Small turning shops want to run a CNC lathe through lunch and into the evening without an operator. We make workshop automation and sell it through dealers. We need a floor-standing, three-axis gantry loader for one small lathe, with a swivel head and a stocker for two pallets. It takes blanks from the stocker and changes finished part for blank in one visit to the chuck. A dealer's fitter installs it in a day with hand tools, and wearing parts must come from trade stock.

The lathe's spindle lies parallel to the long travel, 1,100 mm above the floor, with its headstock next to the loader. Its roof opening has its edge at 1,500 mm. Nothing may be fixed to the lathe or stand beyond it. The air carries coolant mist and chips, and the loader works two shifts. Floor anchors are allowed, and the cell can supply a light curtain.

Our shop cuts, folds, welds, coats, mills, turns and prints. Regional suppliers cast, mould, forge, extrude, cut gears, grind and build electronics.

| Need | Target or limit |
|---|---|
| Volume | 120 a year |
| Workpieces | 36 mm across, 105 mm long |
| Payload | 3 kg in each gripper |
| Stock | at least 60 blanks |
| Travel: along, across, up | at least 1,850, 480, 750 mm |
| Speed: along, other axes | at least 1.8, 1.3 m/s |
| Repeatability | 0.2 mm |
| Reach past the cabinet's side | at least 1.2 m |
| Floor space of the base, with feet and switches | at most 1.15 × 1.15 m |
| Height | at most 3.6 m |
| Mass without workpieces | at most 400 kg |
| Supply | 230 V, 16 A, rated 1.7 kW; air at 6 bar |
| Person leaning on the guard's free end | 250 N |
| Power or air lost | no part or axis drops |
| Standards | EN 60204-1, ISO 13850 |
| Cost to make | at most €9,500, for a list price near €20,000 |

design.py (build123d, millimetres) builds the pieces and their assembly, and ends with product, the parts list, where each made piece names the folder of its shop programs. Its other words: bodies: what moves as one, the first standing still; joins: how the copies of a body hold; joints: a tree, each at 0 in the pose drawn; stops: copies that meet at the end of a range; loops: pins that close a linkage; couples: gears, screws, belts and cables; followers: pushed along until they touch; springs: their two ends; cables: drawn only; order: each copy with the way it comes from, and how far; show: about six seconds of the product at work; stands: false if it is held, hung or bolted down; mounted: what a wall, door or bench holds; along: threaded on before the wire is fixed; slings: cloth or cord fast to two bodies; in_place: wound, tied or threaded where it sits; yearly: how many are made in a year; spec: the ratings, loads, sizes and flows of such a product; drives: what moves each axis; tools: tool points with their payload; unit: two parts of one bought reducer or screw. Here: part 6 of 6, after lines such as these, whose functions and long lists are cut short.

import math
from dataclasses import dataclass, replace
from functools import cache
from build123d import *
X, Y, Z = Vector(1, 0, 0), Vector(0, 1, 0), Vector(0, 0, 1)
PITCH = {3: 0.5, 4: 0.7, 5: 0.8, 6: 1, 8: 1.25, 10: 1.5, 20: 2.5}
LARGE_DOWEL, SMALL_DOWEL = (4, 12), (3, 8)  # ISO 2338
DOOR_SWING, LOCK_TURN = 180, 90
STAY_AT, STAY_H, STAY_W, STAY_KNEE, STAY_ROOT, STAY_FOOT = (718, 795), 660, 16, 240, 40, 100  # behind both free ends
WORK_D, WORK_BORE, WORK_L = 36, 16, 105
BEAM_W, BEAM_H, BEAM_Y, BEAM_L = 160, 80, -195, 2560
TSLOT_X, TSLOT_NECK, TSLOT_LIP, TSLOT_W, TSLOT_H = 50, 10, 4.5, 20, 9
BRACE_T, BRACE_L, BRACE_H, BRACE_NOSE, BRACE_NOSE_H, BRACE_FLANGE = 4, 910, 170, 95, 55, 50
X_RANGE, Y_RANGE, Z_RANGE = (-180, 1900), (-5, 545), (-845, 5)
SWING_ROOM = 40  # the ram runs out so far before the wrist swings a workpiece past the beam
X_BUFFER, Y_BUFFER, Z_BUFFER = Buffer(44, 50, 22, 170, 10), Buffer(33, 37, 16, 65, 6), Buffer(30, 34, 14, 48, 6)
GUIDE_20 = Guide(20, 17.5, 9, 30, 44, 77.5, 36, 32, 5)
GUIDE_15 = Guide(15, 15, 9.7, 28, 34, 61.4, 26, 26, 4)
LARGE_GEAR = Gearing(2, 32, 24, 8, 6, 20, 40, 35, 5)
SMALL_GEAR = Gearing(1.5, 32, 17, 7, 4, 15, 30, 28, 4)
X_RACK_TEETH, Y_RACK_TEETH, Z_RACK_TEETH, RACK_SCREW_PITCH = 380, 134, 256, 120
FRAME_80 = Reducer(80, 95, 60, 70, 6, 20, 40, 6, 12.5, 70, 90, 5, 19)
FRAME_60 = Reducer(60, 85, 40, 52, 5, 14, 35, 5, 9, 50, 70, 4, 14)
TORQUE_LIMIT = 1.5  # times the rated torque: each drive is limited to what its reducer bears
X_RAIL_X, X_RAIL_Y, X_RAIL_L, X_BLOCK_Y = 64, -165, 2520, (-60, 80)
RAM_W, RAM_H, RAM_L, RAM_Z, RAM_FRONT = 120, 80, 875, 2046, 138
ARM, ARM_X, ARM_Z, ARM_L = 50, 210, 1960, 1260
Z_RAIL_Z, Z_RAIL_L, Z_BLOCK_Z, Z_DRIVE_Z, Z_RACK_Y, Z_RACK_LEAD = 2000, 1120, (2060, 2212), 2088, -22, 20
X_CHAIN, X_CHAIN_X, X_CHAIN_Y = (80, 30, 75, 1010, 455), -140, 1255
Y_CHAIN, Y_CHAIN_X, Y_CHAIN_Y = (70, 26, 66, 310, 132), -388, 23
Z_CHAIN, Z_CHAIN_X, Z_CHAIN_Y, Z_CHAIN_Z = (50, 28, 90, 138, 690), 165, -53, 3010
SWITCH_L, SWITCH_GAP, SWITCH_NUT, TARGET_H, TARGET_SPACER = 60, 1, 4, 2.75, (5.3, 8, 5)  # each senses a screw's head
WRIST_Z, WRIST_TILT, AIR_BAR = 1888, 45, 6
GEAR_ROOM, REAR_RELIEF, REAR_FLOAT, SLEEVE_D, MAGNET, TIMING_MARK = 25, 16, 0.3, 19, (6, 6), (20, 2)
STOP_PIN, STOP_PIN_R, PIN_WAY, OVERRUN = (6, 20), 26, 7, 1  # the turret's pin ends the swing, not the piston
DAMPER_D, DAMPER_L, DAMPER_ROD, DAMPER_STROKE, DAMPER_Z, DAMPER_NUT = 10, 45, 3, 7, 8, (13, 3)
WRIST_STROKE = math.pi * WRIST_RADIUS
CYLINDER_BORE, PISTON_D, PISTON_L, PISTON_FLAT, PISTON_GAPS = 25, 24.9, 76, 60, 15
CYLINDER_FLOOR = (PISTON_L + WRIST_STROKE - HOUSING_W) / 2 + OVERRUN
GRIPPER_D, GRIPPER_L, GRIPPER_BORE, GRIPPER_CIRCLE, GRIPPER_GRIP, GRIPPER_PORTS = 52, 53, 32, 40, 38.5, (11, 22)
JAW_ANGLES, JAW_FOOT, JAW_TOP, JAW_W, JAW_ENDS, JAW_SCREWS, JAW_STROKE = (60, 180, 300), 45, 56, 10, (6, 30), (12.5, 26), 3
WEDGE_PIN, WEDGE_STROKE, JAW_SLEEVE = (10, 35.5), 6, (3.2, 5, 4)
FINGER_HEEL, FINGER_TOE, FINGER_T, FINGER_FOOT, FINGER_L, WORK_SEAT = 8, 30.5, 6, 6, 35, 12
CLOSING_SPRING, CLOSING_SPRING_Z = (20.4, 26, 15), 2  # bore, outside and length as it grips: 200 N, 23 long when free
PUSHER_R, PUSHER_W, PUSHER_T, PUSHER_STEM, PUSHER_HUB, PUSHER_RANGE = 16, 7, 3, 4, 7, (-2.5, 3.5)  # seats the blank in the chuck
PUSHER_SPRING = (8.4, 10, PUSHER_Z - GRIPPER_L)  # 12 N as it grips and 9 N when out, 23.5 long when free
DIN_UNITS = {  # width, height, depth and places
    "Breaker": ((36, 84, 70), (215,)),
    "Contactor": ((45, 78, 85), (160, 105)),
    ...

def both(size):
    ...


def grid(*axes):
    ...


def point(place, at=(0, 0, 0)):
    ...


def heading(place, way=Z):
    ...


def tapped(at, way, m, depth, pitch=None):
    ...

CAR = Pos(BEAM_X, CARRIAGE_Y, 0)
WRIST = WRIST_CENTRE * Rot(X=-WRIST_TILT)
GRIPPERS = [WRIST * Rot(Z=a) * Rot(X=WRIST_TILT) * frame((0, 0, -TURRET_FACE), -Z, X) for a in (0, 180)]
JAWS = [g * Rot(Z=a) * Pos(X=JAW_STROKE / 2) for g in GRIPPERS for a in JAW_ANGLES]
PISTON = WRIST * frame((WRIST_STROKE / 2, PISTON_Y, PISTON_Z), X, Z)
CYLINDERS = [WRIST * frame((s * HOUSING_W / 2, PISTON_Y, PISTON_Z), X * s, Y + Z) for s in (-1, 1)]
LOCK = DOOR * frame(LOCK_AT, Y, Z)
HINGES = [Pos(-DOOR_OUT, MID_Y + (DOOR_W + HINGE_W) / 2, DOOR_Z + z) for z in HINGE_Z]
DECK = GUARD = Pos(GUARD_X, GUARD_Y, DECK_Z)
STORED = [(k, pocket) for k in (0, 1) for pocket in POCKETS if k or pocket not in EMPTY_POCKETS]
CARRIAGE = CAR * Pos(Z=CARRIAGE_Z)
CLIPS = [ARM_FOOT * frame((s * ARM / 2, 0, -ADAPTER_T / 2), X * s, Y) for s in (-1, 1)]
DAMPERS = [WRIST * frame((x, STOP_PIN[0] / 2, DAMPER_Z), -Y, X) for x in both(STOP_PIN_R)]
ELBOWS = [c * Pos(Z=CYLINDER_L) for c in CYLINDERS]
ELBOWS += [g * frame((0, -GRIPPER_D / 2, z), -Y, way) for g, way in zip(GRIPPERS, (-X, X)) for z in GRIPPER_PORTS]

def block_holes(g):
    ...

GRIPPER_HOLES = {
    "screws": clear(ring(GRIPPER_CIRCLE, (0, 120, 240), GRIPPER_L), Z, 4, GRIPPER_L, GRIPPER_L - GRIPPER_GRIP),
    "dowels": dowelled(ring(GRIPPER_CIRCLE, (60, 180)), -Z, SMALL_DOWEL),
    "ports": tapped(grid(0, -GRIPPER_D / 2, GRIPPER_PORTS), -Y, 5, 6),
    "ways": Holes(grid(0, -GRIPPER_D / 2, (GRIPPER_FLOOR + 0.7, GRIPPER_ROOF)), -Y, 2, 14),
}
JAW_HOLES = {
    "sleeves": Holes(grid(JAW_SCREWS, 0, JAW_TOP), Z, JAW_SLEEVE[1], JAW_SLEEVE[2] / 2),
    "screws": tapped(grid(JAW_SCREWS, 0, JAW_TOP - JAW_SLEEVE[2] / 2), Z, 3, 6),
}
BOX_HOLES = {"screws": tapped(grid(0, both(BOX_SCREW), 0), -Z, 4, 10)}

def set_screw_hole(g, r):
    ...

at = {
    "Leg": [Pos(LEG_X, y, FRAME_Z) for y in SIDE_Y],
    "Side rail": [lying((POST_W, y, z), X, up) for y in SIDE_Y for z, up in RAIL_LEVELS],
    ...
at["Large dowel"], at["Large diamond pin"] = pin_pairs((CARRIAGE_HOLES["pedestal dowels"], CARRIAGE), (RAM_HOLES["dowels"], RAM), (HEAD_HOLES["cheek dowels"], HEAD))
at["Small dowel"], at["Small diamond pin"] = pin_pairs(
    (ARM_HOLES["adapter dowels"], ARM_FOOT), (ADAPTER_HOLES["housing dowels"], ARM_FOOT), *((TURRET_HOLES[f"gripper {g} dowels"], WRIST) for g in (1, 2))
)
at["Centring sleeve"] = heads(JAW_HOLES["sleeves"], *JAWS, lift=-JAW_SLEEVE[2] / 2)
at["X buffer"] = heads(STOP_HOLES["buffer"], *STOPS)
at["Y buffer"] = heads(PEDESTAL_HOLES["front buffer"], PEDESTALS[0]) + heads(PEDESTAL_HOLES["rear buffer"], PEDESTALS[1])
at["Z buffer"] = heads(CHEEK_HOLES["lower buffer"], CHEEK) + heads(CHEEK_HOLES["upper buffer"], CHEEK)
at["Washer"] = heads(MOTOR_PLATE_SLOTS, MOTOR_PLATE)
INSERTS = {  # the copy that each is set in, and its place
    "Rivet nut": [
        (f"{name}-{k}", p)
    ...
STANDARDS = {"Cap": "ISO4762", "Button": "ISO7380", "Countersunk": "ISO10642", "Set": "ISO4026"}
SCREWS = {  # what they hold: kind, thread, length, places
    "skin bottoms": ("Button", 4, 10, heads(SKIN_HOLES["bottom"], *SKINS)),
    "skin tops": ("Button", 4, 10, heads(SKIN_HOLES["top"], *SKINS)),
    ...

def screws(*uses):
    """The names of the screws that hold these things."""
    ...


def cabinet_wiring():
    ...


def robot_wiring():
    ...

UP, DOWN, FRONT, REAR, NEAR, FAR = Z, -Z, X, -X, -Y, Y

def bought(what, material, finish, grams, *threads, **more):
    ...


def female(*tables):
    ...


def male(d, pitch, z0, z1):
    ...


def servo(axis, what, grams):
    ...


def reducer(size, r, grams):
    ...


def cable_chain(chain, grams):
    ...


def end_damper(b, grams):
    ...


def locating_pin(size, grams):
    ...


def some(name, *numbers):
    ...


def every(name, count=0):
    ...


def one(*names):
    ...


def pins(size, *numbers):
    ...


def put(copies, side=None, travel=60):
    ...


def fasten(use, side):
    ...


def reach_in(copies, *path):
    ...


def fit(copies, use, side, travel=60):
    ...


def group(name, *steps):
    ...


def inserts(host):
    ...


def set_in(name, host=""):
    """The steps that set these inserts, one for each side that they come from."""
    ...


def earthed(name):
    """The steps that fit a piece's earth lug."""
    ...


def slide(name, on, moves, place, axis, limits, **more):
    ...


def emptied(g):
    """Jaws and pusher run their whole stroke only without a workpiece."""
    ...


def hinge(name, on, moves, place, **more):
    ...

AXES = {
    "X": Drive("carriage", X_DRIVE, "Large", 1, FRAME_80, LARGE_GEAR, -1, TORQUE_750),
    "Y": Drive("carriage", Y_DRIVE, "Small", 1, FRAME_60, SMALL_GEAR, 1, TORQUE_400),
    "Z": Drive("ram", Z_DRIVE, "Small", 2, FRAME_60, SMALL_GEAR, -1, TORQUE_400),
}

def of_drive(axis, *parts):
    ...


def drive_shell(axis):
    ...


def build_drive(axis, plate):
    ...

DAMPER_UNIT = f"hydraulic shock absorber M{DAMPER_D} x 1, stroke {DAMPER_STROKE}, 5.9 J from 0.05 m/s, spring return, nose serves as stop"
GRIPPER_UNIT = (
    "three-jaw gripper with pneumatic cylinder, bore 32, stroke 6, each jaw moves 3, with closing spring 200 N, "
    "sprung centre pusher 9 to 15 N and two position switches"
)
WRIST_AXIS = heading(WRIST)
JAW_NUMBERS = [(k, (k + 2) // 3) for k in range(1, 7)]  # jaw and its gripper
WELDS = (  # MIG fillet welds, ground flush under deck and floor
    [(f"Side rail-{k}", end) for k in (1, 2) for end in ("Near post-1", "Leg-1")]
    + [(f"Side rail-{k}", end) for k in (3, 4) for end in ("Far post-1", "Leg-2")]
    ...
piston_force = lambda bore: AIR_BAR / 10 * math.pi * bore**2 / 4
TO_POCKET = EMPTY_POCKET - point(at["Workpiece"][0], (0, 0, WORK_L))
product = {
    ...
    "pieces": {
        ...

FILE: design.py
        "Pendant socket": bought("socket box for the teach pendant 24 V", "aluminium", "#3a3c40 paint", 160),
        "Air unit": bought("air unit G1/4: solenoid dump valve 24 V 2 W with soft start, filter regulator with gauge and pressure switch 24 V, oiler", "aluminium", "#62665f paint", 1000),
        "Large grommet": bought("push-in grommet 50", "rubber NBR", "black rubber", 6),
        "Small grommet": bought("push-in grommet 24", "rubber NBR", "black rubber", 2),
        "Slot nut": bought("T-slot nut M8, slot 10", "steel", "zinc steel", 28, female(tapped(grid(0, 0, 1), -Z, 8, TSLOT_LIP + TSLOT_H - 2))),
        "X rail": bought(f"linear guide rail HGR20 x {X_RAIL_L}", "bearing steel 100Cr6", "steel", 5570),
        "Y rail": bought(f"linear guide rail HGR15 x {RAM_L}", "bearing steel 100Cr6", "steel", 1250),
        "Z rail": bought(f"linear guide rail HGR15 x {Z_RAIL_L}", "bearing steel 100Cr6", "steel", 1600),
        "Large guide block": bought("linear guide ball bearing block HGH20CA", "bearing steel 100Cr6", "steel", 300, female(block_holes(GUIDE_20))),
        "Small guide block": bought("linear guide ball bearing block HGH15CA", "bearing steel 100Cr6", "steel", 180, female(block_holes(GUIDE_15))),
        "X rack": bought(f"hardened gear rack, module 2, 24 x 24, {X_RACK_TEETH} teeth", "steel C45", "blackened steel", 9700),
        "Y rack": bought(f"hardened gear rack, module 1.5, 17 x 17, {Y_RACK_TEETH} teeth", "steel C45", "blackened steel", 1200),
        "Z rack": bought(f"hardened gear rack, module 1.5, 17 x 17, {Z_RACK_TEETH} teeth", "steel C45", "blackened steel", 2400),
        "Large pinion": bought("hardened spur gear, module 2, 32 teeth, face 20, bore 20 H7 with keyway and set screw hole", "steel C45", "blackened steel", 560, female(set_screw_hole(LARGE_GEAR, FRAME_80))),
        "Small pinion": bought("hardened spur gear, module 1.5, 32 teeth, face 15, bore 14 H7 with keyway and set screw hole", "steel C45", "blackened steel", 250, female(set_screw_hole(SMALL_GEAR, FRAME_60))),
        "X buffer": end_damper(X_BUFFER, 90),
        "Y buffer": end_damper(Y_BUFFER, 36),
        "Z buffer": end_damper(Z_BUFFER, 28),
        "Home switch": bought("inductive proximity switch M8 x 1, range 2, 24 V PNP", "stainless steel 304", "stainless steel", 20, male(8, 1, 0, SWITCH_L)),
        "Switch nut": bought("lock nut M8 x 1", "stainless steel 304", "stainless steel", 3, female(tapped(grid(0, 0, SWITCH_NUT), Z, 8, SWITCH_NUT, 1))),
        "X chain": cable_chain(X_CHAIN, 650),
        "Y chain": cable_chain(Y_CHAIN, 200),
        "Z chain": cable_chain(Z_CHAIN, 290),
        **reducer("Large", FRAME_80, (1400, 520, 180)),
        **reducer("Small", FRAME_60, (600, 210, 90)),
        **servo("X", "AC servo motor 230 V 750 W, 2.39 N m, 3000 rpm rated, 6000 top, 17-bit absolute encoder", (700, 1100, 600, 100)),
        **servo("Y", "AC servo motor 230 V 400 W, 1.27 N m, 3000 rpm rated, 6000 top, 17-bit absolute encoder", (380, 550, 300, 70)),
        **servo("Z", "AC servo motor 230 V 400 W, 1.27 N m, 3000 rpm rated, 6000 top, 17-bit absolute encoder, holding brake 24 V of the rated torque", (450, 550, 350, 70, 380)),
        "Valve manifold": bought(
            "manifold of solenoid valves 24 V 1 W: three 5/3 with two coils and pilot check valves on both ports, one 2/2 normally shut",
            "aluminium", "#26282a paint", 780,
        ),
        "Board spacer": bought("nylon spacer 6 x 3.2 x 8", "PA6", "white plastic", 0.2),
        "Junction box": bought("IO-Link sensor junction box 24 V, eight inputs", "PC", "#85879a plastic", 140, female(BOX_HOLES)),
        "Wrist sensor": bought("magnetic position sensor for a shaft's end, 24 V, two taught outputs", "PA6", "grey plastic", 15),
        "Shaft magnet": {"bought": "MAGNET %dx%d" % MAGNET},  # magnetised across
        "Stop pin": bought("hardened dowel pin ISO 8734 %d x %d" % STOP_PIN, "bearing steel 100Cr6", "steel", 4.4),
        "Damper body": bought(DAMPER_UNIT, "steel", "nickel", 22, male(DAMPER_D, 1, -1, -DAMPER_L)),
        "Damper rod": bought(DAMPER_UNIT, "steel", "steel", 1.2),
        "Damper nut": bought("lock nut M10 x 1, 13 across", "steel", "nickel", 2, female(tapped(grid(0, 0, DAMPER_NUT[1]), Z, DAMPER_D, DAMPER_NUT[1], 1))),
        "Hose clip": bought("screw-on hose clip 9 with stand-off", "PA6", "black plastic", 2),
        "Centring sleeve": bought("centring sleeve 5 x 3.2 x 4", "steel", "steel", 0.4),
        "Air nozzle": bought("blow nozzle M5 with banjo inlet for tube 4", "brass", "brass", 10, male(5, PITCH[5], 0, -4)),
        "Elbow fitting": bought("push-in throttle elbow M5 for tube 4", "brass", "nickel", 6, male(5, PITCH[5], 0, -4)),
        "Front bearing inner": {"bought": "BEARING 6902"},
        "Front bearing outer": {"bought": "BEARING 6902"},
        "Rear bearing inner": {"bought": "BEARING 6800"},
        "Rear bearing outer": {"bought": "BEARING 6800"},
        "Large dowel": {"bought": "ISO2338 %dx%d" % LARGE_DOWEL},
        "Small dowel": {"bought": "ISO2338 %dx%d" % SMALL_DOWEL},
        "Large diamond pin": locating_pin(LARGE_DOWEL, 1),
        "Small diamond pin": locating_pin(SMALL_DOWEL, 0.4),
        "Piston seal": {"bought": "ORING 21x2", "material": "rubber NBR"},
        "Gripper body": bought(GRIPPER_UNIT, "aluminium", "#35302f paint", 210, female(GRIPPER_HOLES)),
        "Gripper piston": bought(GRIPPER_UNIT, "steel", "steel", 50),
        "Closing spring": bought(GRIPPER_UNIT, "spring steel", "steel", 11),
        "Pusher": bought(GRIPPER_UNIT, "steel", "blackened steel", 13),
        "Pusher spring": bought(GRIPPER_UNIT, "spring steel", "steel", 1.5),
        "Gripper jaw": bought(GRIPPER_UNIT, "case-hardening steel 16MnCr5", "blackened steel", 18, female(JAW_HOLES)),
        **{f"{kind} screw M{m}x{length}": {"bought": f"{STANDARDS[kind]} M{m}x{length}", "finish": "zinc steel"} for kind, m, length, _ in SCREWS.values()},
    },
    "bodies": {
        "frame": one("Near post"),
        "door": one("Door", "Door lock", "Lock nut") + every("Hinge leaf", 2) + ["Earth stud-4", "Earth lug-4", "Earth nut-4", "Air filter-2"]
        + screws("hinge leaves", "outlet filter"),
        "latch": one("Lock spindle", "Lock tongue") + screws("lock"),
        "carriage": one("Carriage plate", "Motor plate", "Drive mount", "Near side plate", "Far side plate", "Valve manifold", "Hood floor", "Interface board", "Hood", "Y chain")
        + every("Large guide block", 4) + every("Small guide block", 4) + every("Pedestal", 2) + pins("Large", 1, 2) + every("Board spacer")
        + every("Y buffer") + some("Home switch", 1, 2) + some("Switch nut", 1, 2) + drive_shell("X") + drive_shell("Y")
        + screws("x blocks", "y blocks", "pedestals", "motor plate", "drive mount", "x reducer", "y reducer", "x motor", "y motor", "near side", "far side")
        + one("Drive shoe", "Mesh shim", "Nip guard") + every("Scraper", 2) + every("Washer") + ["Earth lug-7"]
        + screws("drive shoe", "near scraper", "far scraper", "nip guard", "Carriage plate earth")
        + screws("valves", "hood floor", "board", "hood near", "hood far", "x chain moving", "y chain fixed"),
        "ram": one("Ram", "Y rack", "Tail plate", "Tail cap", "Head plate", "Cheek", "Chin guard", "Near head cover", "Far head cover", "Chain shelf", "Junction box", "Z chain")
        + every("Y rail", 2) + pins("Large", 3, 4) + some("Small guide block", 5, 6) + every("Z buffer") + ["Home switch-3", "Switch nut-3", "Large grommet-3"] + drive_shell("Z")
        + one("Hatch") + screws("hatch") + every("Lift shim", 2)
        + screws("y rails", "y rack", "y target", "y chain moving", "z chain fixed", "tail plate", "tail cap", "head plate", "cheek", "shelf", "junction box")
        + screws("chin guard", "near cover", "far cover", "z blocks", "z reducer", "z motor", "Ram earth") + ["Earth lug-8"] + inserts("Chain shelf-1"),
        "arm": one("Arm", "Z rail", "Z rack", "Chain bracket", "Hose cover", "Wrist adapter", "Air nozzle", "Wrist housing", "Bearing retainer", "Wrist sensor", "Front bearing outer", "Rear bearing outer")
        + every("Dog", 2) + pins("Small", 1, 2) + every("Cylinder cap", 2) + some("Elbow fitting", 1, 2) + some("Small grommet", 3, 4, 11)
        + every("Damper body", 2) + every("Damper nut") + every("Target spacer") + every("Hose clip", 2) + screws("hose clips") + inserts("Chain bracket-1")
        + screws("z rail", "z rack", "z target", "z chain moving", "dogs", "bracket", "hose cover", "adapter", "housing", "retainer", "wrist sensor"),
        "turret": one("Turret", "Wrist shaft", "Spacer sleeve", "Shaft magnet", "Stop pin", "Front bearing inner", "Rear bearing inner") + every("Gripper body", 2)
        + every("Closing spring", 2) + every("Pusher spring", 2) + pins("Small", 3, 4) + some("Elbow fitting", 3, 4, 5, 6) + screws("turret", "turret flat", "grippers"),
        "wrist piston": one("Rack piston") + every("Piston seal", 2),
        **{f"{a} pinion": of_drive(a, "pinion", "reducer output") + screws(f"{a.lower()} pinion") for a in AXES},
        **{f"{a} rotor": one(f"{a} rotor") + of_drive(a, "reducer input") + screws(f"{a.lower()} clamp") for a in AXES},
        **{f"damper rod {k}": [f"Damper rod-{k}"] for k in (1, 2)},
        **{f"{body} {g}": [f"{piece}-{g}"] for body, piece in (("wedge", "Gripper piston"), ("pusher", "Pusher"), ("work", "Workpiece")) for g in (1, 2)},
        **{
            f"jaw {k}": [f"Gripper jaw-{k}", f"Finger-{k}", *some("Centring sleeve", 2 * k - 1, 2 * k), *screws("fingers")[2 * k - 2:2 * k]]
            for k, _ in JAW_NUMBERS
        },
    },
    "joins": [
        *([a, b, "weld"] for a, b in WELDS),
        *([copy, "DIN rail-1", "snap"] for name in DIN_UNITS for copy in every(name)),
        *([f"{name}-{k}", host, "crimp" if name == "Rivet nut" else "press"] for name in INSERTS for k, (host, _) in enumerate(INSERTS[name], 1)),
        *([pin, host, "press"] for pin, host in zip(every("Large diamond pin"), one("Carriage plate", "Carriage plate", "Ram", "Head plate"))),
        *([pin, host, "press"] for pin, host in zip(every("Small diamond pin"), one("Arm", "Wrist adapter", "Turret", "Turret"))),
        ["Shaft magnet-1", "Wrist shaft-1", "glue"],
        *([tape, onto, "glue"] for tape, onto in zip(every("Side seal", 2) + one("Front seal"), one("Near skin", "Far skin", "Front skin"))),
        *([tape, "Post panel-1", "glue"] for tape in every("Panel tape", 2)),
        *(["Door seal-1", tube, "glue"] for tube in one("Near post", "Far post") + every("Rear rail", 2)),
        *([f"Large grommet-{k}", wall, "press"] for k, wall in enumerate(one("Far post", "Far post", "Ram"), 1)),
        *(
            [f"Small grommet-{k}", f"{wall}-1", "press"]
            for wall, numbers in (("Near post", (1, 5, 6)), ("Far post", (2, 7, 9)), ("Arm", (3, 4, 11)), ("Far skin", (8, 10, 12, 13)))
            for k in numbers
        ),
        *([f"Pallet-{(k + 3) // 4}", f"Pallet post-{k}", "rests"] for k in range(1, 9)),
        *([f"Workpiece-{n}", f"Pallet-{k + 1}", "rests"] for n, (k, _) in enumerate(STORED, 3)),
        *([*of_drive(a, "reducer input"), f"{a} rotor-1", "clamp"] for a in AXES),
        # The outer rings slide into their seats. The retainer clamps the front one; the rear one finds its place in a weak retaining compound.
        *([f"{end} bearing inner-1", "Wrist shaft-1", "press"] for end in ("Front", "Rear")),
        ["Rear bearing outer-1", "Wrist housing-1", "glue"],
    ],

    "joints": [
        # The ranges run from buffer to buffer, and rails and racks go on through the buffers' strokes. The controller brakes to
        # stop 3 short, and keeps the head clear of guard and pallets. It ramps Y at 7 m/s2 at most, in an emergency stop too:
        # a full load in one gripper then asks 2.2 N m of the wrist, which is held on its stop with 3.2.
        # It moves Z only while X and Y stand, to keep the draw within the supply.
        # In the row next to the guard one gripper sets down the finished part and takes the next blank, while the level one stays empty.
        # Over the other nine rows a workpiece in the level gripper clears the guard by 12 or more.
        slide("X", "frame", "carriage", CARRIAGE, Y, X_RANGE),
        slide("Y", "carriage", "ram", CAR * Pos(Z=RAM_Z), X, Y_RANGE),
        slide("Z", "ram", "arm", CAR * Pos(ARM_X, 0, Z_DRIVE_Z), Z, Z_RANGE),
        hinge("wrist", "arm", "turret", WRIST, range=[0, 180], after={"Y": SWING_ROOM}),
        slide("wrist piston", "arm", "wrist piston", PISTON, -X, [0, WRIST_STROKE], after={"Y": SWING_ROOM}),
        *(slide(f"damper {k + 1}", "arm", f"damper rod {k + 1}", p, heading(p), [-k * DAMPER_STROKE, (1 - k) * DAMPER_STROKE]) for k, p in enumerate(DAMPERS)),
        *(hinge(f"{a} {part}", d.body, f"{a} {part}", d.place) for a, d in AXES.items() for part in ("pinion", "rotor")),
        *(slide(f"grip {g}", "turret", f"wedge {g}", place, -heading(place), both(WEDGE_STROKE / 2), **emptied(g)) for g, place in enumerate(GRIPPERS, 1)),
        *(slide(f"jaw {k}", "turret", f"jaw {k}", at["Finger"][k - 1], heading(JAWS[k - 1], X), both(JAW_STROKE / 2), **emptied(g)) for k, g in JAW_NUMBERS),
        *(slide(f"pusher {g}", "turret", f"pusher {g}", place * Pos(Z=GRIPPER_L), heading(place), PUSHER_RANGE, **emptied(g)) for g, place in enumerate(GRIPPERS, 1)),
        # Only the fingers' friction holds a workpiece.
        *(
            slide(f"work {g}", "turret", f"work {g}", place, heading(place), [0, WORK_L], comes_out=True, holds_by=[f"Finger-{3 * g}", f"Workpiece-{g}"])
            for g, place in enumerate(at["Workpiece"][:2], 1)
        ),
        hinge("door", "frame", "door", HINGES[0], range=[-DOOR_SWING, 0], after={"lock": LOCK_TURN}, lifts_off=True),
        hinge("lock", "door", "latch", LOCK, range=[0, LOCK_TURN], holds_by=one("Lock spindle", "Door lock")),
    ],
    "stops": [
        {"joint": "door", "at": 0, "between": one("Door", "Door seal")},
        *({"joint": "X", "at": end, "between": [f"Scraper-{k}", f"X buffer-{k}"]} for k, end in enumerate(X_RANGE, 1)),
        *({"joint": "Y", "at": end, "between": [plate, f"Y buffer-{k}"]} for k, end, plate in zip((1, 2), Y_RANGE, one("Head plate", "Tail plate"))),
        *({"joint": "Z", "at": end, "between": [f"Dog-{k}", f"Z buffer-{k}"]} for k, end in zip((2, 1), Z_RANGE)),
        *({"joint": "wrist piston", "at": end, "between": ["Stop pin-1", f"Damper body-{k}"]} for k, end in ((1, 0), (2, WRIST_STROKE))),
        *(
            {"joint": f"{joint} {g}", "at": end, "between": [f"{piece}-{g}", f"Gripper body-{g}"]}
            for joint, piece, ends in (("grip", "Gripper piston", both(WEDGE_STROKE / 2)), ("pusher", "Pusher", PUSHER_RANGE))
            for g in (1, 2) for end in ends
        ),
    ],
    "couples": [
        *(
            {"follows": f"{a} pinion", "drive": a, "ratio": d.sense * math.degrees(1 / d.gear.radius), "between": of_drive(a, "pinion") + one(f"{a} rack")}
            for a, d in AXES.items()
        ),
        *(
            {"follows": f"{a} rotor", "drive": f"{a} pinion", "ratio": d.reducer.ratio, "between": of_drive(a, "reducer input", "reducer output"), "unit": True}
            for a, d in AXES.items()
        ),
        {"follows": "wrist", "drive": "wrist piston", "ratio": 180 / WRIST_STROKE, "between": one("Wrist shaft", "Rack piston")},
    ],
    "loops": [
        {
            "type": "slot", "between": [f"wedge {g}", f"jaw {k}"], "at": point(JAWS[k - 1], (WEDGE_PIN[0], 0, WEDGE_PIN[1])),
            "axis": heading(JAWS[k - 1], Y), "along": heading(JAWS[k - 1], Vector(JAW_STROKE, 0, WEDGE_STROKE).normalized()),
        }
        for k, g in JAW_NUMBERS
    ],
    "followers": [{"joint": f"damper {k}", "between": [f"Damper rod-{k}", "Stop pin-1"], "toward": 1} for k in (1, 2)],
    "springs": [
        {"copy": f"{spring}-{g}", "from": ["turret", point(place, Z * z)], "to": [f"{body} {g}", point(place, Z * (z + size[2]))]}
        for spring, body, z, size in (("Closing spring", "wedge", CLOSING_SPRING_Z, CLOSING_SPRING), ("Pusher spring", "pusher", GRIPPER_L, PUSHER_SPRING))
        for g, place in enumerate(GRIPPERS, 1)
    ],
    "slings": [["X chain-1", "frame", "carriage"], ["Y chain-1", "carriage", "ram"], ["Z chain-1", "ram", "arm"]],
    "drives": [
        *(
            {
                "joint": a, "by": one(f"{a} stator", f"{a} rotor"), "brake": a == "Z",
                "speed": round(d.speed), "rated": round(d.force), "peak": round(TORQUE_LIMIT * d.force),
            }
            for a, d in AXES.items()
        ),
        {  # at the wrist: 2.8 N m, half a turn in 0.5 s; the elbows throttle it to 0.7 s for two full loads
            "joint": "wrist piston", "by": one("Cylinder cap", "Rack piston"), "speed": round(2 * WRIST_STROKE),
            "rated": round(0.85 * piston_force(CYLINDER_BORE)), "peak": round(piston_force(CYLINDER_BORE)),
        },
        *(
            {"joint": f"grip {g}", "by": [f"Gripper body-{g}", f"Gripper piston-{g}"], "speed": 60, "rated": round(0.85 * piston_force(GRIPPER_BORE)), "peak": round(piston_force(GRIPPER_BORE))}
            for g in (1, 2)
        ),
    ],
    "tools": [{"on": f"Gripper body-{g}", "at": point(place, (0, 0, JAW_TOP + FINGER_L)), "payload_kg": 3} for g, place in enumerate(GRIPPERS, 1)],
    # 230 V, 11 A: mains inlet, isolator, breaker C16, line filter, then two contactors in series to the three servo drives (3 x 1.5 mm2).
    #   The earth goes from the inlet to its own screw on the backplate and on to the terminal block, and from there by a wire each
    #   to the three skins, the frame (with a strap to the door), the carriage and the ram. Each motor cable has an earth core too.
    # 24 V, 5 A: from the power supply, fed ahead of the contactors, through the terminal block to controller (0.5 A), safety relay,
    #   IO-Link master (0.1 A), fan (0.13 A), and through the trunk cable to the interface board for the sensors (0.1 A).
    # Switched 24 V, 2 A: only through the safety relay's outputs, to the contactors' coils, the brake relay (0.3 A), and by the
    #   terminal block to the dump valve (0.1 A) and, on a core of its own in the trunk cable, the board's valve supply (0.2 A).
    # X motor (5 A, 15 A peak): large servo drive. Y and Z motors (2.8 A, 8.5 A peak): small servo drives. Each has a power cable
    #   (0.75 mm2 cores) and an encoder cable through the far post and the X chain; those of Z go on through the Y chain into the ram.
    # Z brake: the safety relay's two contacts and the brake relay, which the Z drive switches, in series; two more cores of the Z power cable.
    # Seven valve coils: transistors of the interface board, behind a 1 A fuse. X and Y home switches: inputs of that board. Z home switch,
    #   and through the Z chain the wrist sensor and the grippers' switches: junction box, through the Y chain to that board.
    #   The trunk cable takes the home switches to the controller, and the box's IO-Link line to the master on the controller's fieldbus.
    #   The air unit's pressure switch goes straight to the terminal block.
    # Safety relay's inputs, two channels each: both stop buttons, the pendant's stop and enabling switch, the lathe's stop, and the guard
    #   socket. A stop cuts valves and dump valve at once, and the drives brake on their quick-stop inputs. After 0.3 s it takes away their
    #   torque (STO), drops both contactors and cuts the Z brake's supply. Only the reset button, wired to the guard socket, restarts it. If the mains fails, the
    #   drives short their motors and the brake falls in.
    # Air, 6 bar: air unit, tube 8 through the X chain to the manifold, then seven tubes 4 to wrist, grippers and nozzle. Without current
    #   or air each valve centres and its own check valves lock both tubes, so wrist and jaws stay as they are; its override vents them.
    #   If a tube bursts, the closing spring still grips with 400 N. At a friction of 0.15 that is 60 N, only 1.4 times the 42 N of
    #   3 kg and pusher, and it should be twice. The check valves on the grippers' own ports that cure this are still to be worked out.
    "cables": robot_wiring() + cabinet_wiring(),
    "order": [
        *(group(f"foot {k}", put([f"Foot {part}-{k}" for part in ("stud", "cone", "disc")]), put(f"Foot nut-{k}", UP, 80)) for k in range(1, 5)),
        group(
            "cabinet",
            put("Near post"),
            put(every("Rear rail") + every("Post tie"), FAR),
            put("Far post", FAR),
            put(every("Side rail"), FRONT),
            put(some("Long rail", 3, 4), FRONT, 600),
            put(every("Leg"), FRONT),
            put(some("Long rail", 1, 2), FRONT),
            put("Saddle", UP),
            put("Brace pad", FAR),
            put(some("Foot plate", 1, 3), NEAR),
            put(some("Foot plate", 2, 4), FAR),
            put(some("Gusset", 1, 2, 5, 6), NEAR),
            put(some("Gusset", 3, 4, 7, 8), FAR),
            *set_in("Rivet nut"),
            *fit("Cabinet floor", "floor", DOWN),
            *(put(f"@foot {k}", DOWN) for k in range(1, 5)),
        ),
        put("@cabinet"),
        group(
            "far skin",
            put("Far skin"),
            *earthed("Far skin"),
            put(some("Small grommet", 8, 10, 12, 13), FAR),
            put(one("Mains inlet", "Guard socket", "Lathe socket", "Front stop button"), FAR),
            fasten("panel units", NEAR),
            put("Fan", NEAR),
            fasten("fan", FAR),
            put(every("Fan nut", 4), NEAR),
            put("Air filter-1", FAR),
            fasten("inlet filter", NEAR),
            put("Side seal-2", NEAR),
        ),
        put("@far skin", FAR),
        group("near skin", put("Near skin"), *earthed("Near skin"), put("Side seal-1", FAR)),
        put("@near skin", NEAR),
        group("front skin", put("Front skin"), *earthed("Front skin"), put("Front seal", REAR)),
        put("@front skin", FRONT),
        *(
            reach_in(screws(use)[2 * k:2 * k + 2], side * 30, inward * 100, UP * 800)
            for k, inward in enumerate((FAR, NEAR, REAR))
            for use, side in (("skin bottoms", UP), ("skin tops", DOWN))
        ),
        put("Large grommet-1", NEAR),
        put("Large grommet-2", REAR),
        put("Small grommet-1", FAR),
        put(some("Small grommet", 2, 5), NEAR),
        put(some("Small grommet", 6, 7, 9), REAR),
        group("backplate", put("Backplate"), *set_in("Clinch nut", "Backplate")),
        reach_in(["@backplate"], REAR * 5, UP * 700),
        fasten("backplate", REAR),
        *earthed("Backplate"),
        *earthed("Far post"),
        *fit("DIN rail", "din rail", REAR, 320),
        *fit(one("Large servo drive", "Motion controller", "Line filter") + every("Small servo drive", 2), "plate units", REAR, 320),
        put([copy for name in DIN_UNITS for copy in every(name)], REAR, 320),
        put(every("Hinge foot", 2), REAR),
        fasten("hinge feet", REAR),
        put("Door seal", REAR),
        group(
            "door",
            put("Door"),
            *earthed("Door"),
            put(every("Hinge leaf", 2), FAR),
            fasten("hinge leaves", NEAR),
            put("Air filter-2", REAR),
            fasten("outlet filter", FRONT),
        ),
        reach_in(["@door"], UP * 25, REAR * 80),
        put(one("Door lock", "Lock spindle"), REAR, 100),
        put("Lock nut", FRONT, 100),
        *(reach_in(copies, FRONT * 25, UP * 200, REAR * 200) for copies in (one("Lock tongue"), screws("lock"))),
        put("Roof gasket", UP),
        *fit("Rear lid", "rear lid", UP),
        *fit("Deck", "deck", UP),
        group("panel", put("Post panel"), put("Panel tape-1", NEAR), put("Panel tape-2", FAR)),
        put("@panel", FRONT),
        fasten("panel near", FAR),
        fasten("panel far", NEAR),
        *fit("Air unit", "air unit", NEAR),
        *fit("Stop button", "stop button", REAR),
        *fit("Isolator", "isolator", REAR),
        *fit("Pendant socket", "pendant socket", REAR),
        put("Beam", UP),
        *(put(some("Slot nut", k, k + 4), FAR, BEAM_L) for k in (1, 2, 3, 4, 9, 10, 11, 12)),
        fasten("beam", DOWN),
        put(one("Front brace", "Rear brace"), DOWN),
        put(screws("brace tops"), DOWN, BRACE_H + 30),
        *(reach_in(screws("brace roots")[2 * k:2 * k + 2], FAR * 30, inward * TSLOT_X, DOWN * BRACE_H) for k, inward in enumerate((FRONT, REAR))),
        group("trough", put("Chain trough"), *set_in("Clinch nut", "Chain trough")),
        *fit("@trough", "trough", REAR),
        *fit(every("X rail", 2), "x rails", UP),
        *fit("X rack", "x rack", UP),
        fasten("x target", UP),
        group("head plate", put("Head plate"), put("Large diamond pin-4", FRONT)),
        group("head", *build_drive("Z", "@head plate")),
        group("shelf", put("Chain shelf"), *set_in("Clinch nut", "Chain shelf"), put("Junction box", UP), fasten("junction box", DOWN)),
        *(group(f"pedestal {k}", put(f"Pedestal-{k}"), put(f"Y buffer-{k}", side)) for k, side in ((1, FRONT), (2, REAR))),
        group(
            "ram",
            put("Ram"),
            *fit("Y rack", "y rack", FAR),
            *fit(every("Y rail", 2), "y rails", DOWN),
            fasten("y target", FAR),
            put("Large grommet-3", UP),
            *earthed("Ram"),
            put(pins("Large", 3), FRONT),
            *fit("@head", "head plate", FRONT, 260),
            *fit("Hatch", "hatch", NEAR),  # after the Z motor's leads are plugged in; it lies free whenever the ram is run out
            put("Large dowel-4", FRONT),
            put("Cheek", FRONT),
            fasten("cheek", REAR),
            *fit("Chin guard", "chin guard", FRONT),
            put("Z buffer-1", DOWN),
            put("Z buffer-2", UP),
            put("Home switch-3", REAR, 80),
            put("Switch nut-3", FRONT),
            *fit("@shelf", "shelf", REAR),
            # The blocks are run onto the rails first, and tightened there with the near ones against the pedestals' ridges.
            put(some("Small guide block", 1, 2), REAR, RAM_L),
            put(some("Small guide block", 3, 4), REAR, RAM_L),
            put("@pedestal 1", DOWN),
            put("@pedestal 2", DOWN),
            fasten("y blocks", DOWN),
            *fit("Tail plate", "tail plate", REAR),
            *fit("Tail cap", "tail cap", REAR),
        ),
        group("Y drive", *build_drive("Y", "Drive mount"), *fit("Drive shoe", "drive mount", DOWN)),
        group(
            "carriage",
            put("Carriage plate"),
            put(pins("Large", 1, 2), UP),
            put(every("Large guide block", 4), DOWN),
            fasten("x blocks", UP),
            put("Home switch-1", UP),
            put("Switch nut-1", UP),
            *earthed("Carriage plate"),
            *fit("Nip guard", "nip guard", UP),
            *fit("@ram", "pedestals", UP, 100),
            put("@Y drive", NEAR, 250),
            put("Mesh shim", FAR, 210),
            fasten("drive shoe", UP),
            *fit("Near side plate", "near side", NEAR, 150),
            *fit("Far side plate", "far side", FAR, 100),
            put("Home switch-2", FAR),
            put("Switch nut-2", FAR),
            *fit("Valve manifold", "valves", NEAR),
            *fit("Hood floor", "hood floor", UP),
            put(every("Board spacer"), UP),
            *fit("Interface board", "board", UP),
        ),
        put("@carriage", NEAR, 650),
        group("X drive", *build_drive("X", "Motor plate")),
        put("@X drive", UP, 50),
        *fit(every("Washer"), "motor plate", UP, 20),
        *fit("Scraper-1", "near scraper", NEAR),
        *fit("Scraper-2", "far scraper", FAR),
        *fit(every("Stop block", 2), "stops", UP),
        put("X buffer-1", FAR, 30),
        put("X buffer-2", NEAR, 30),
        group("bracket", put("Chain bracket"), *set_in("Clinch nut", "Chain bracket")),
        group(
            "arm",
            put("Arm"),
            *fit("Z rail", "z rail", FAR),
            *fit("Z rack", "z rack", REAR),
            put("Small guide block-6", DOWN, 300),
            put("Small guide block-5", DOWN, 120),
            *fit(every("Dog", 2), "dogs", FAR),
            *fit(every("Target spacer"), "z target", NEAR),
            put(some("Small grommet", 3, 11), FRONT),
            put("Small grommet-4", REAR),
            *fit("@bracket", "bracket", FRONT),
            put(pins("Small", 1), DOWN),
            *fit("Wrist adapter", "adapter", DOWN),
            put(pins("Small", 2), FAR),
            *(put(copy, heading(p)) for k, p in enumerate(CLIPS) for copy in (f"Hose clip-{k + 1}", screws("hose clips")[k])),
        ),
        put("@arm", FRONT, 100),
        put(every("Lift shim", 2), FRONT),
        fasten("z blocks", FAR),
        group("piston", put("Rack piston"), put("Piston seal-1", REAR, 20), put("Piston seal-2", FRONT, 20)),
        group(
            "shaft",
            put("Wrist shaft"),
            put(one("Rear bearing inner", "Rear bearing outer"), WRIST_AXIS),
            put(one("Front bearing inner", "Front bearing outer"), -WRIST_AXIS),
            put("Shaft magnet", WRIST_AXIS),
        ),
        group("turret", put("Turret"), put("Stop pin", WRIST_AXIS), *(put(pins("Small", k), heading(p)) for k, p in enumerate(GRIPPERS, 3))),
        group(
            "wrist",
            put("Wrist housing"),
            put("Cylinder cap-2", FRONT),
            put("@piston", REAR, 100),
            put("@shaft", -WRIST_AXIS),
            put("Cylinder cap-1", REAR),
            *fit("Bearing retainer", "retainer", -WRIST_AXIS),
            *fit("Wrist sensor", "wrist sensor", WRIST_AXIS),
            put("Spacer sleeve", -WRIST_AXIS),
            *fit("@turret", "turret", -WRIST_AXIS),
            fasten("turret flat", FRONT),
            *(put([f"Damper body-{k}", f"Damper rod-{k}"], -heading(place)) for k, place in enumerate(DAMPERS, 1)),
            put(every("Damper nut"), -heading(DAMPERS[0])),
            *(
                put(copies, heading(place), 70)
                for g, place in enumerate(GRIPPERS, 1)
                for copies in (
                    [f"{part}-{g}" for part in ("Gripper body", "Gripper piston", "Closing spring", "Pusher", "Pusher spring")]
                    + some("Gripper jaw", 3 * g - 2, 3 * g - 1, 3 * g),
                    screws("grippers")[3 * g - 3:3 * g],
                    every("Centring sleeve")[6 * g - 6:6 * g],
                    some("Finger", 3 * g - 2, 3 * g - 1, 3 * g),
                    screws("fingers")[6 * g - 6:6 * g],
                )
            ),
            *(put(f"Elbow fitting-{k}", heading(place), 20) for k, place in enumerate(ELBOWS, 1)),
        ),
        put("@wrist", FAR, 250),
        fasten("housing", NEAR),
        put("Air nozzle", NEAR),
        *({"put": one(f"{a} chain"), "in_place": "threaded"} for a in AXES),
        fasten("x chain fixed", UP),
        fasten("x chain moving", DOWN),
        fasten("y chain fixed", UP),
        fasten("y chain moving", UP),
        fasten("z chain fixed", FRONT),
        fasten("z chain moving", NEAR),
        put("Hose cover", FRONT, 100),
        fasten("hose cover", FAR),
        put("Hood", UP, 100),
        fasten("hood near", NEAR),
        fasten("hood far", FAR),
        *fit("Near head cover", "near cover", NEAR),
        *fit("Far head cover", "far cover", FAR),
        *fit(every("Guard stay", 2), "stay feet", UP),
        *fit("Guard", "guard", UP),
        fasten("side stay", NEAR),
        fasten("front stay", FRONT),
        put(every("Pallet post"), UP),
        put(every("Pallet", 2), UP),
        put(every("Workpiece")[2:], UP, 120),
        *(put(f"Workpiece-{g}", heading(place)) for g, place in enumerate(GRIPPERS, 1)),
    ],
    "show": [
        {"move": {"X": 1500, "Y": 200}, "seconds": 1.2},  # out to the lathe
        {"move": {"Z": -650}, "seconds": 0.7},
        {"move": {"wrist piston": WRIST_STROKE}, "seconds": 0.8},  # the blank turns to the chuck, the finished part down
        {"move": {"Z": 0}, "seconds": 0.7},
        {"move": {"X": TO_POCKET.Y, "Y": TO_POCKET.X}, "seconds": 1.2},  # back over an empty pocket
        {"move": {"Z": TO_POCKET.Z}, "seconds": 0.9},
        {"move": {"grip 2": WEDGE_STROKE / 2}, "seconds": 0.3},
        {"move": {"Z": TO_POCKET.Z + WORK_L, "work 2": WORK_L, "pusher 2": PUSHER_RANGE[1]}, "seconds": 0.5},  # the part stays in its pocket
    ],
    # Unanchored it stands only with the carriage parked: at the beam's tip, braking lifts the near feet. All four are bolted to the floor.
    "stands": False,
    "mounted": every("Foot disc", 4),
    "spec": {
        "grams": 397000 + 670 * len(at["Workpiece"]),
        "volts": 230,
        "watts": 1700,
        "loads": [{"on": "Guard-1", "newtons": 250, "way": REAR, "at": point(GUARD, (0, STAY_AT[1], STAY_H))}],  # someone leans on its free end
        "flows": [
            {"of": "air", "bar": AIR_BAR, "in": point(ELBOWS[k], (10, 0, 6.5)), "out": point(CYLINDERS[k], (0, 0, CYLINDER_FLOOR + 1)), "open": {"wrist piston": WRIST_STROKE * k}, "bore": 1.5}
            for k in (0, 1)
        ],
    },
}
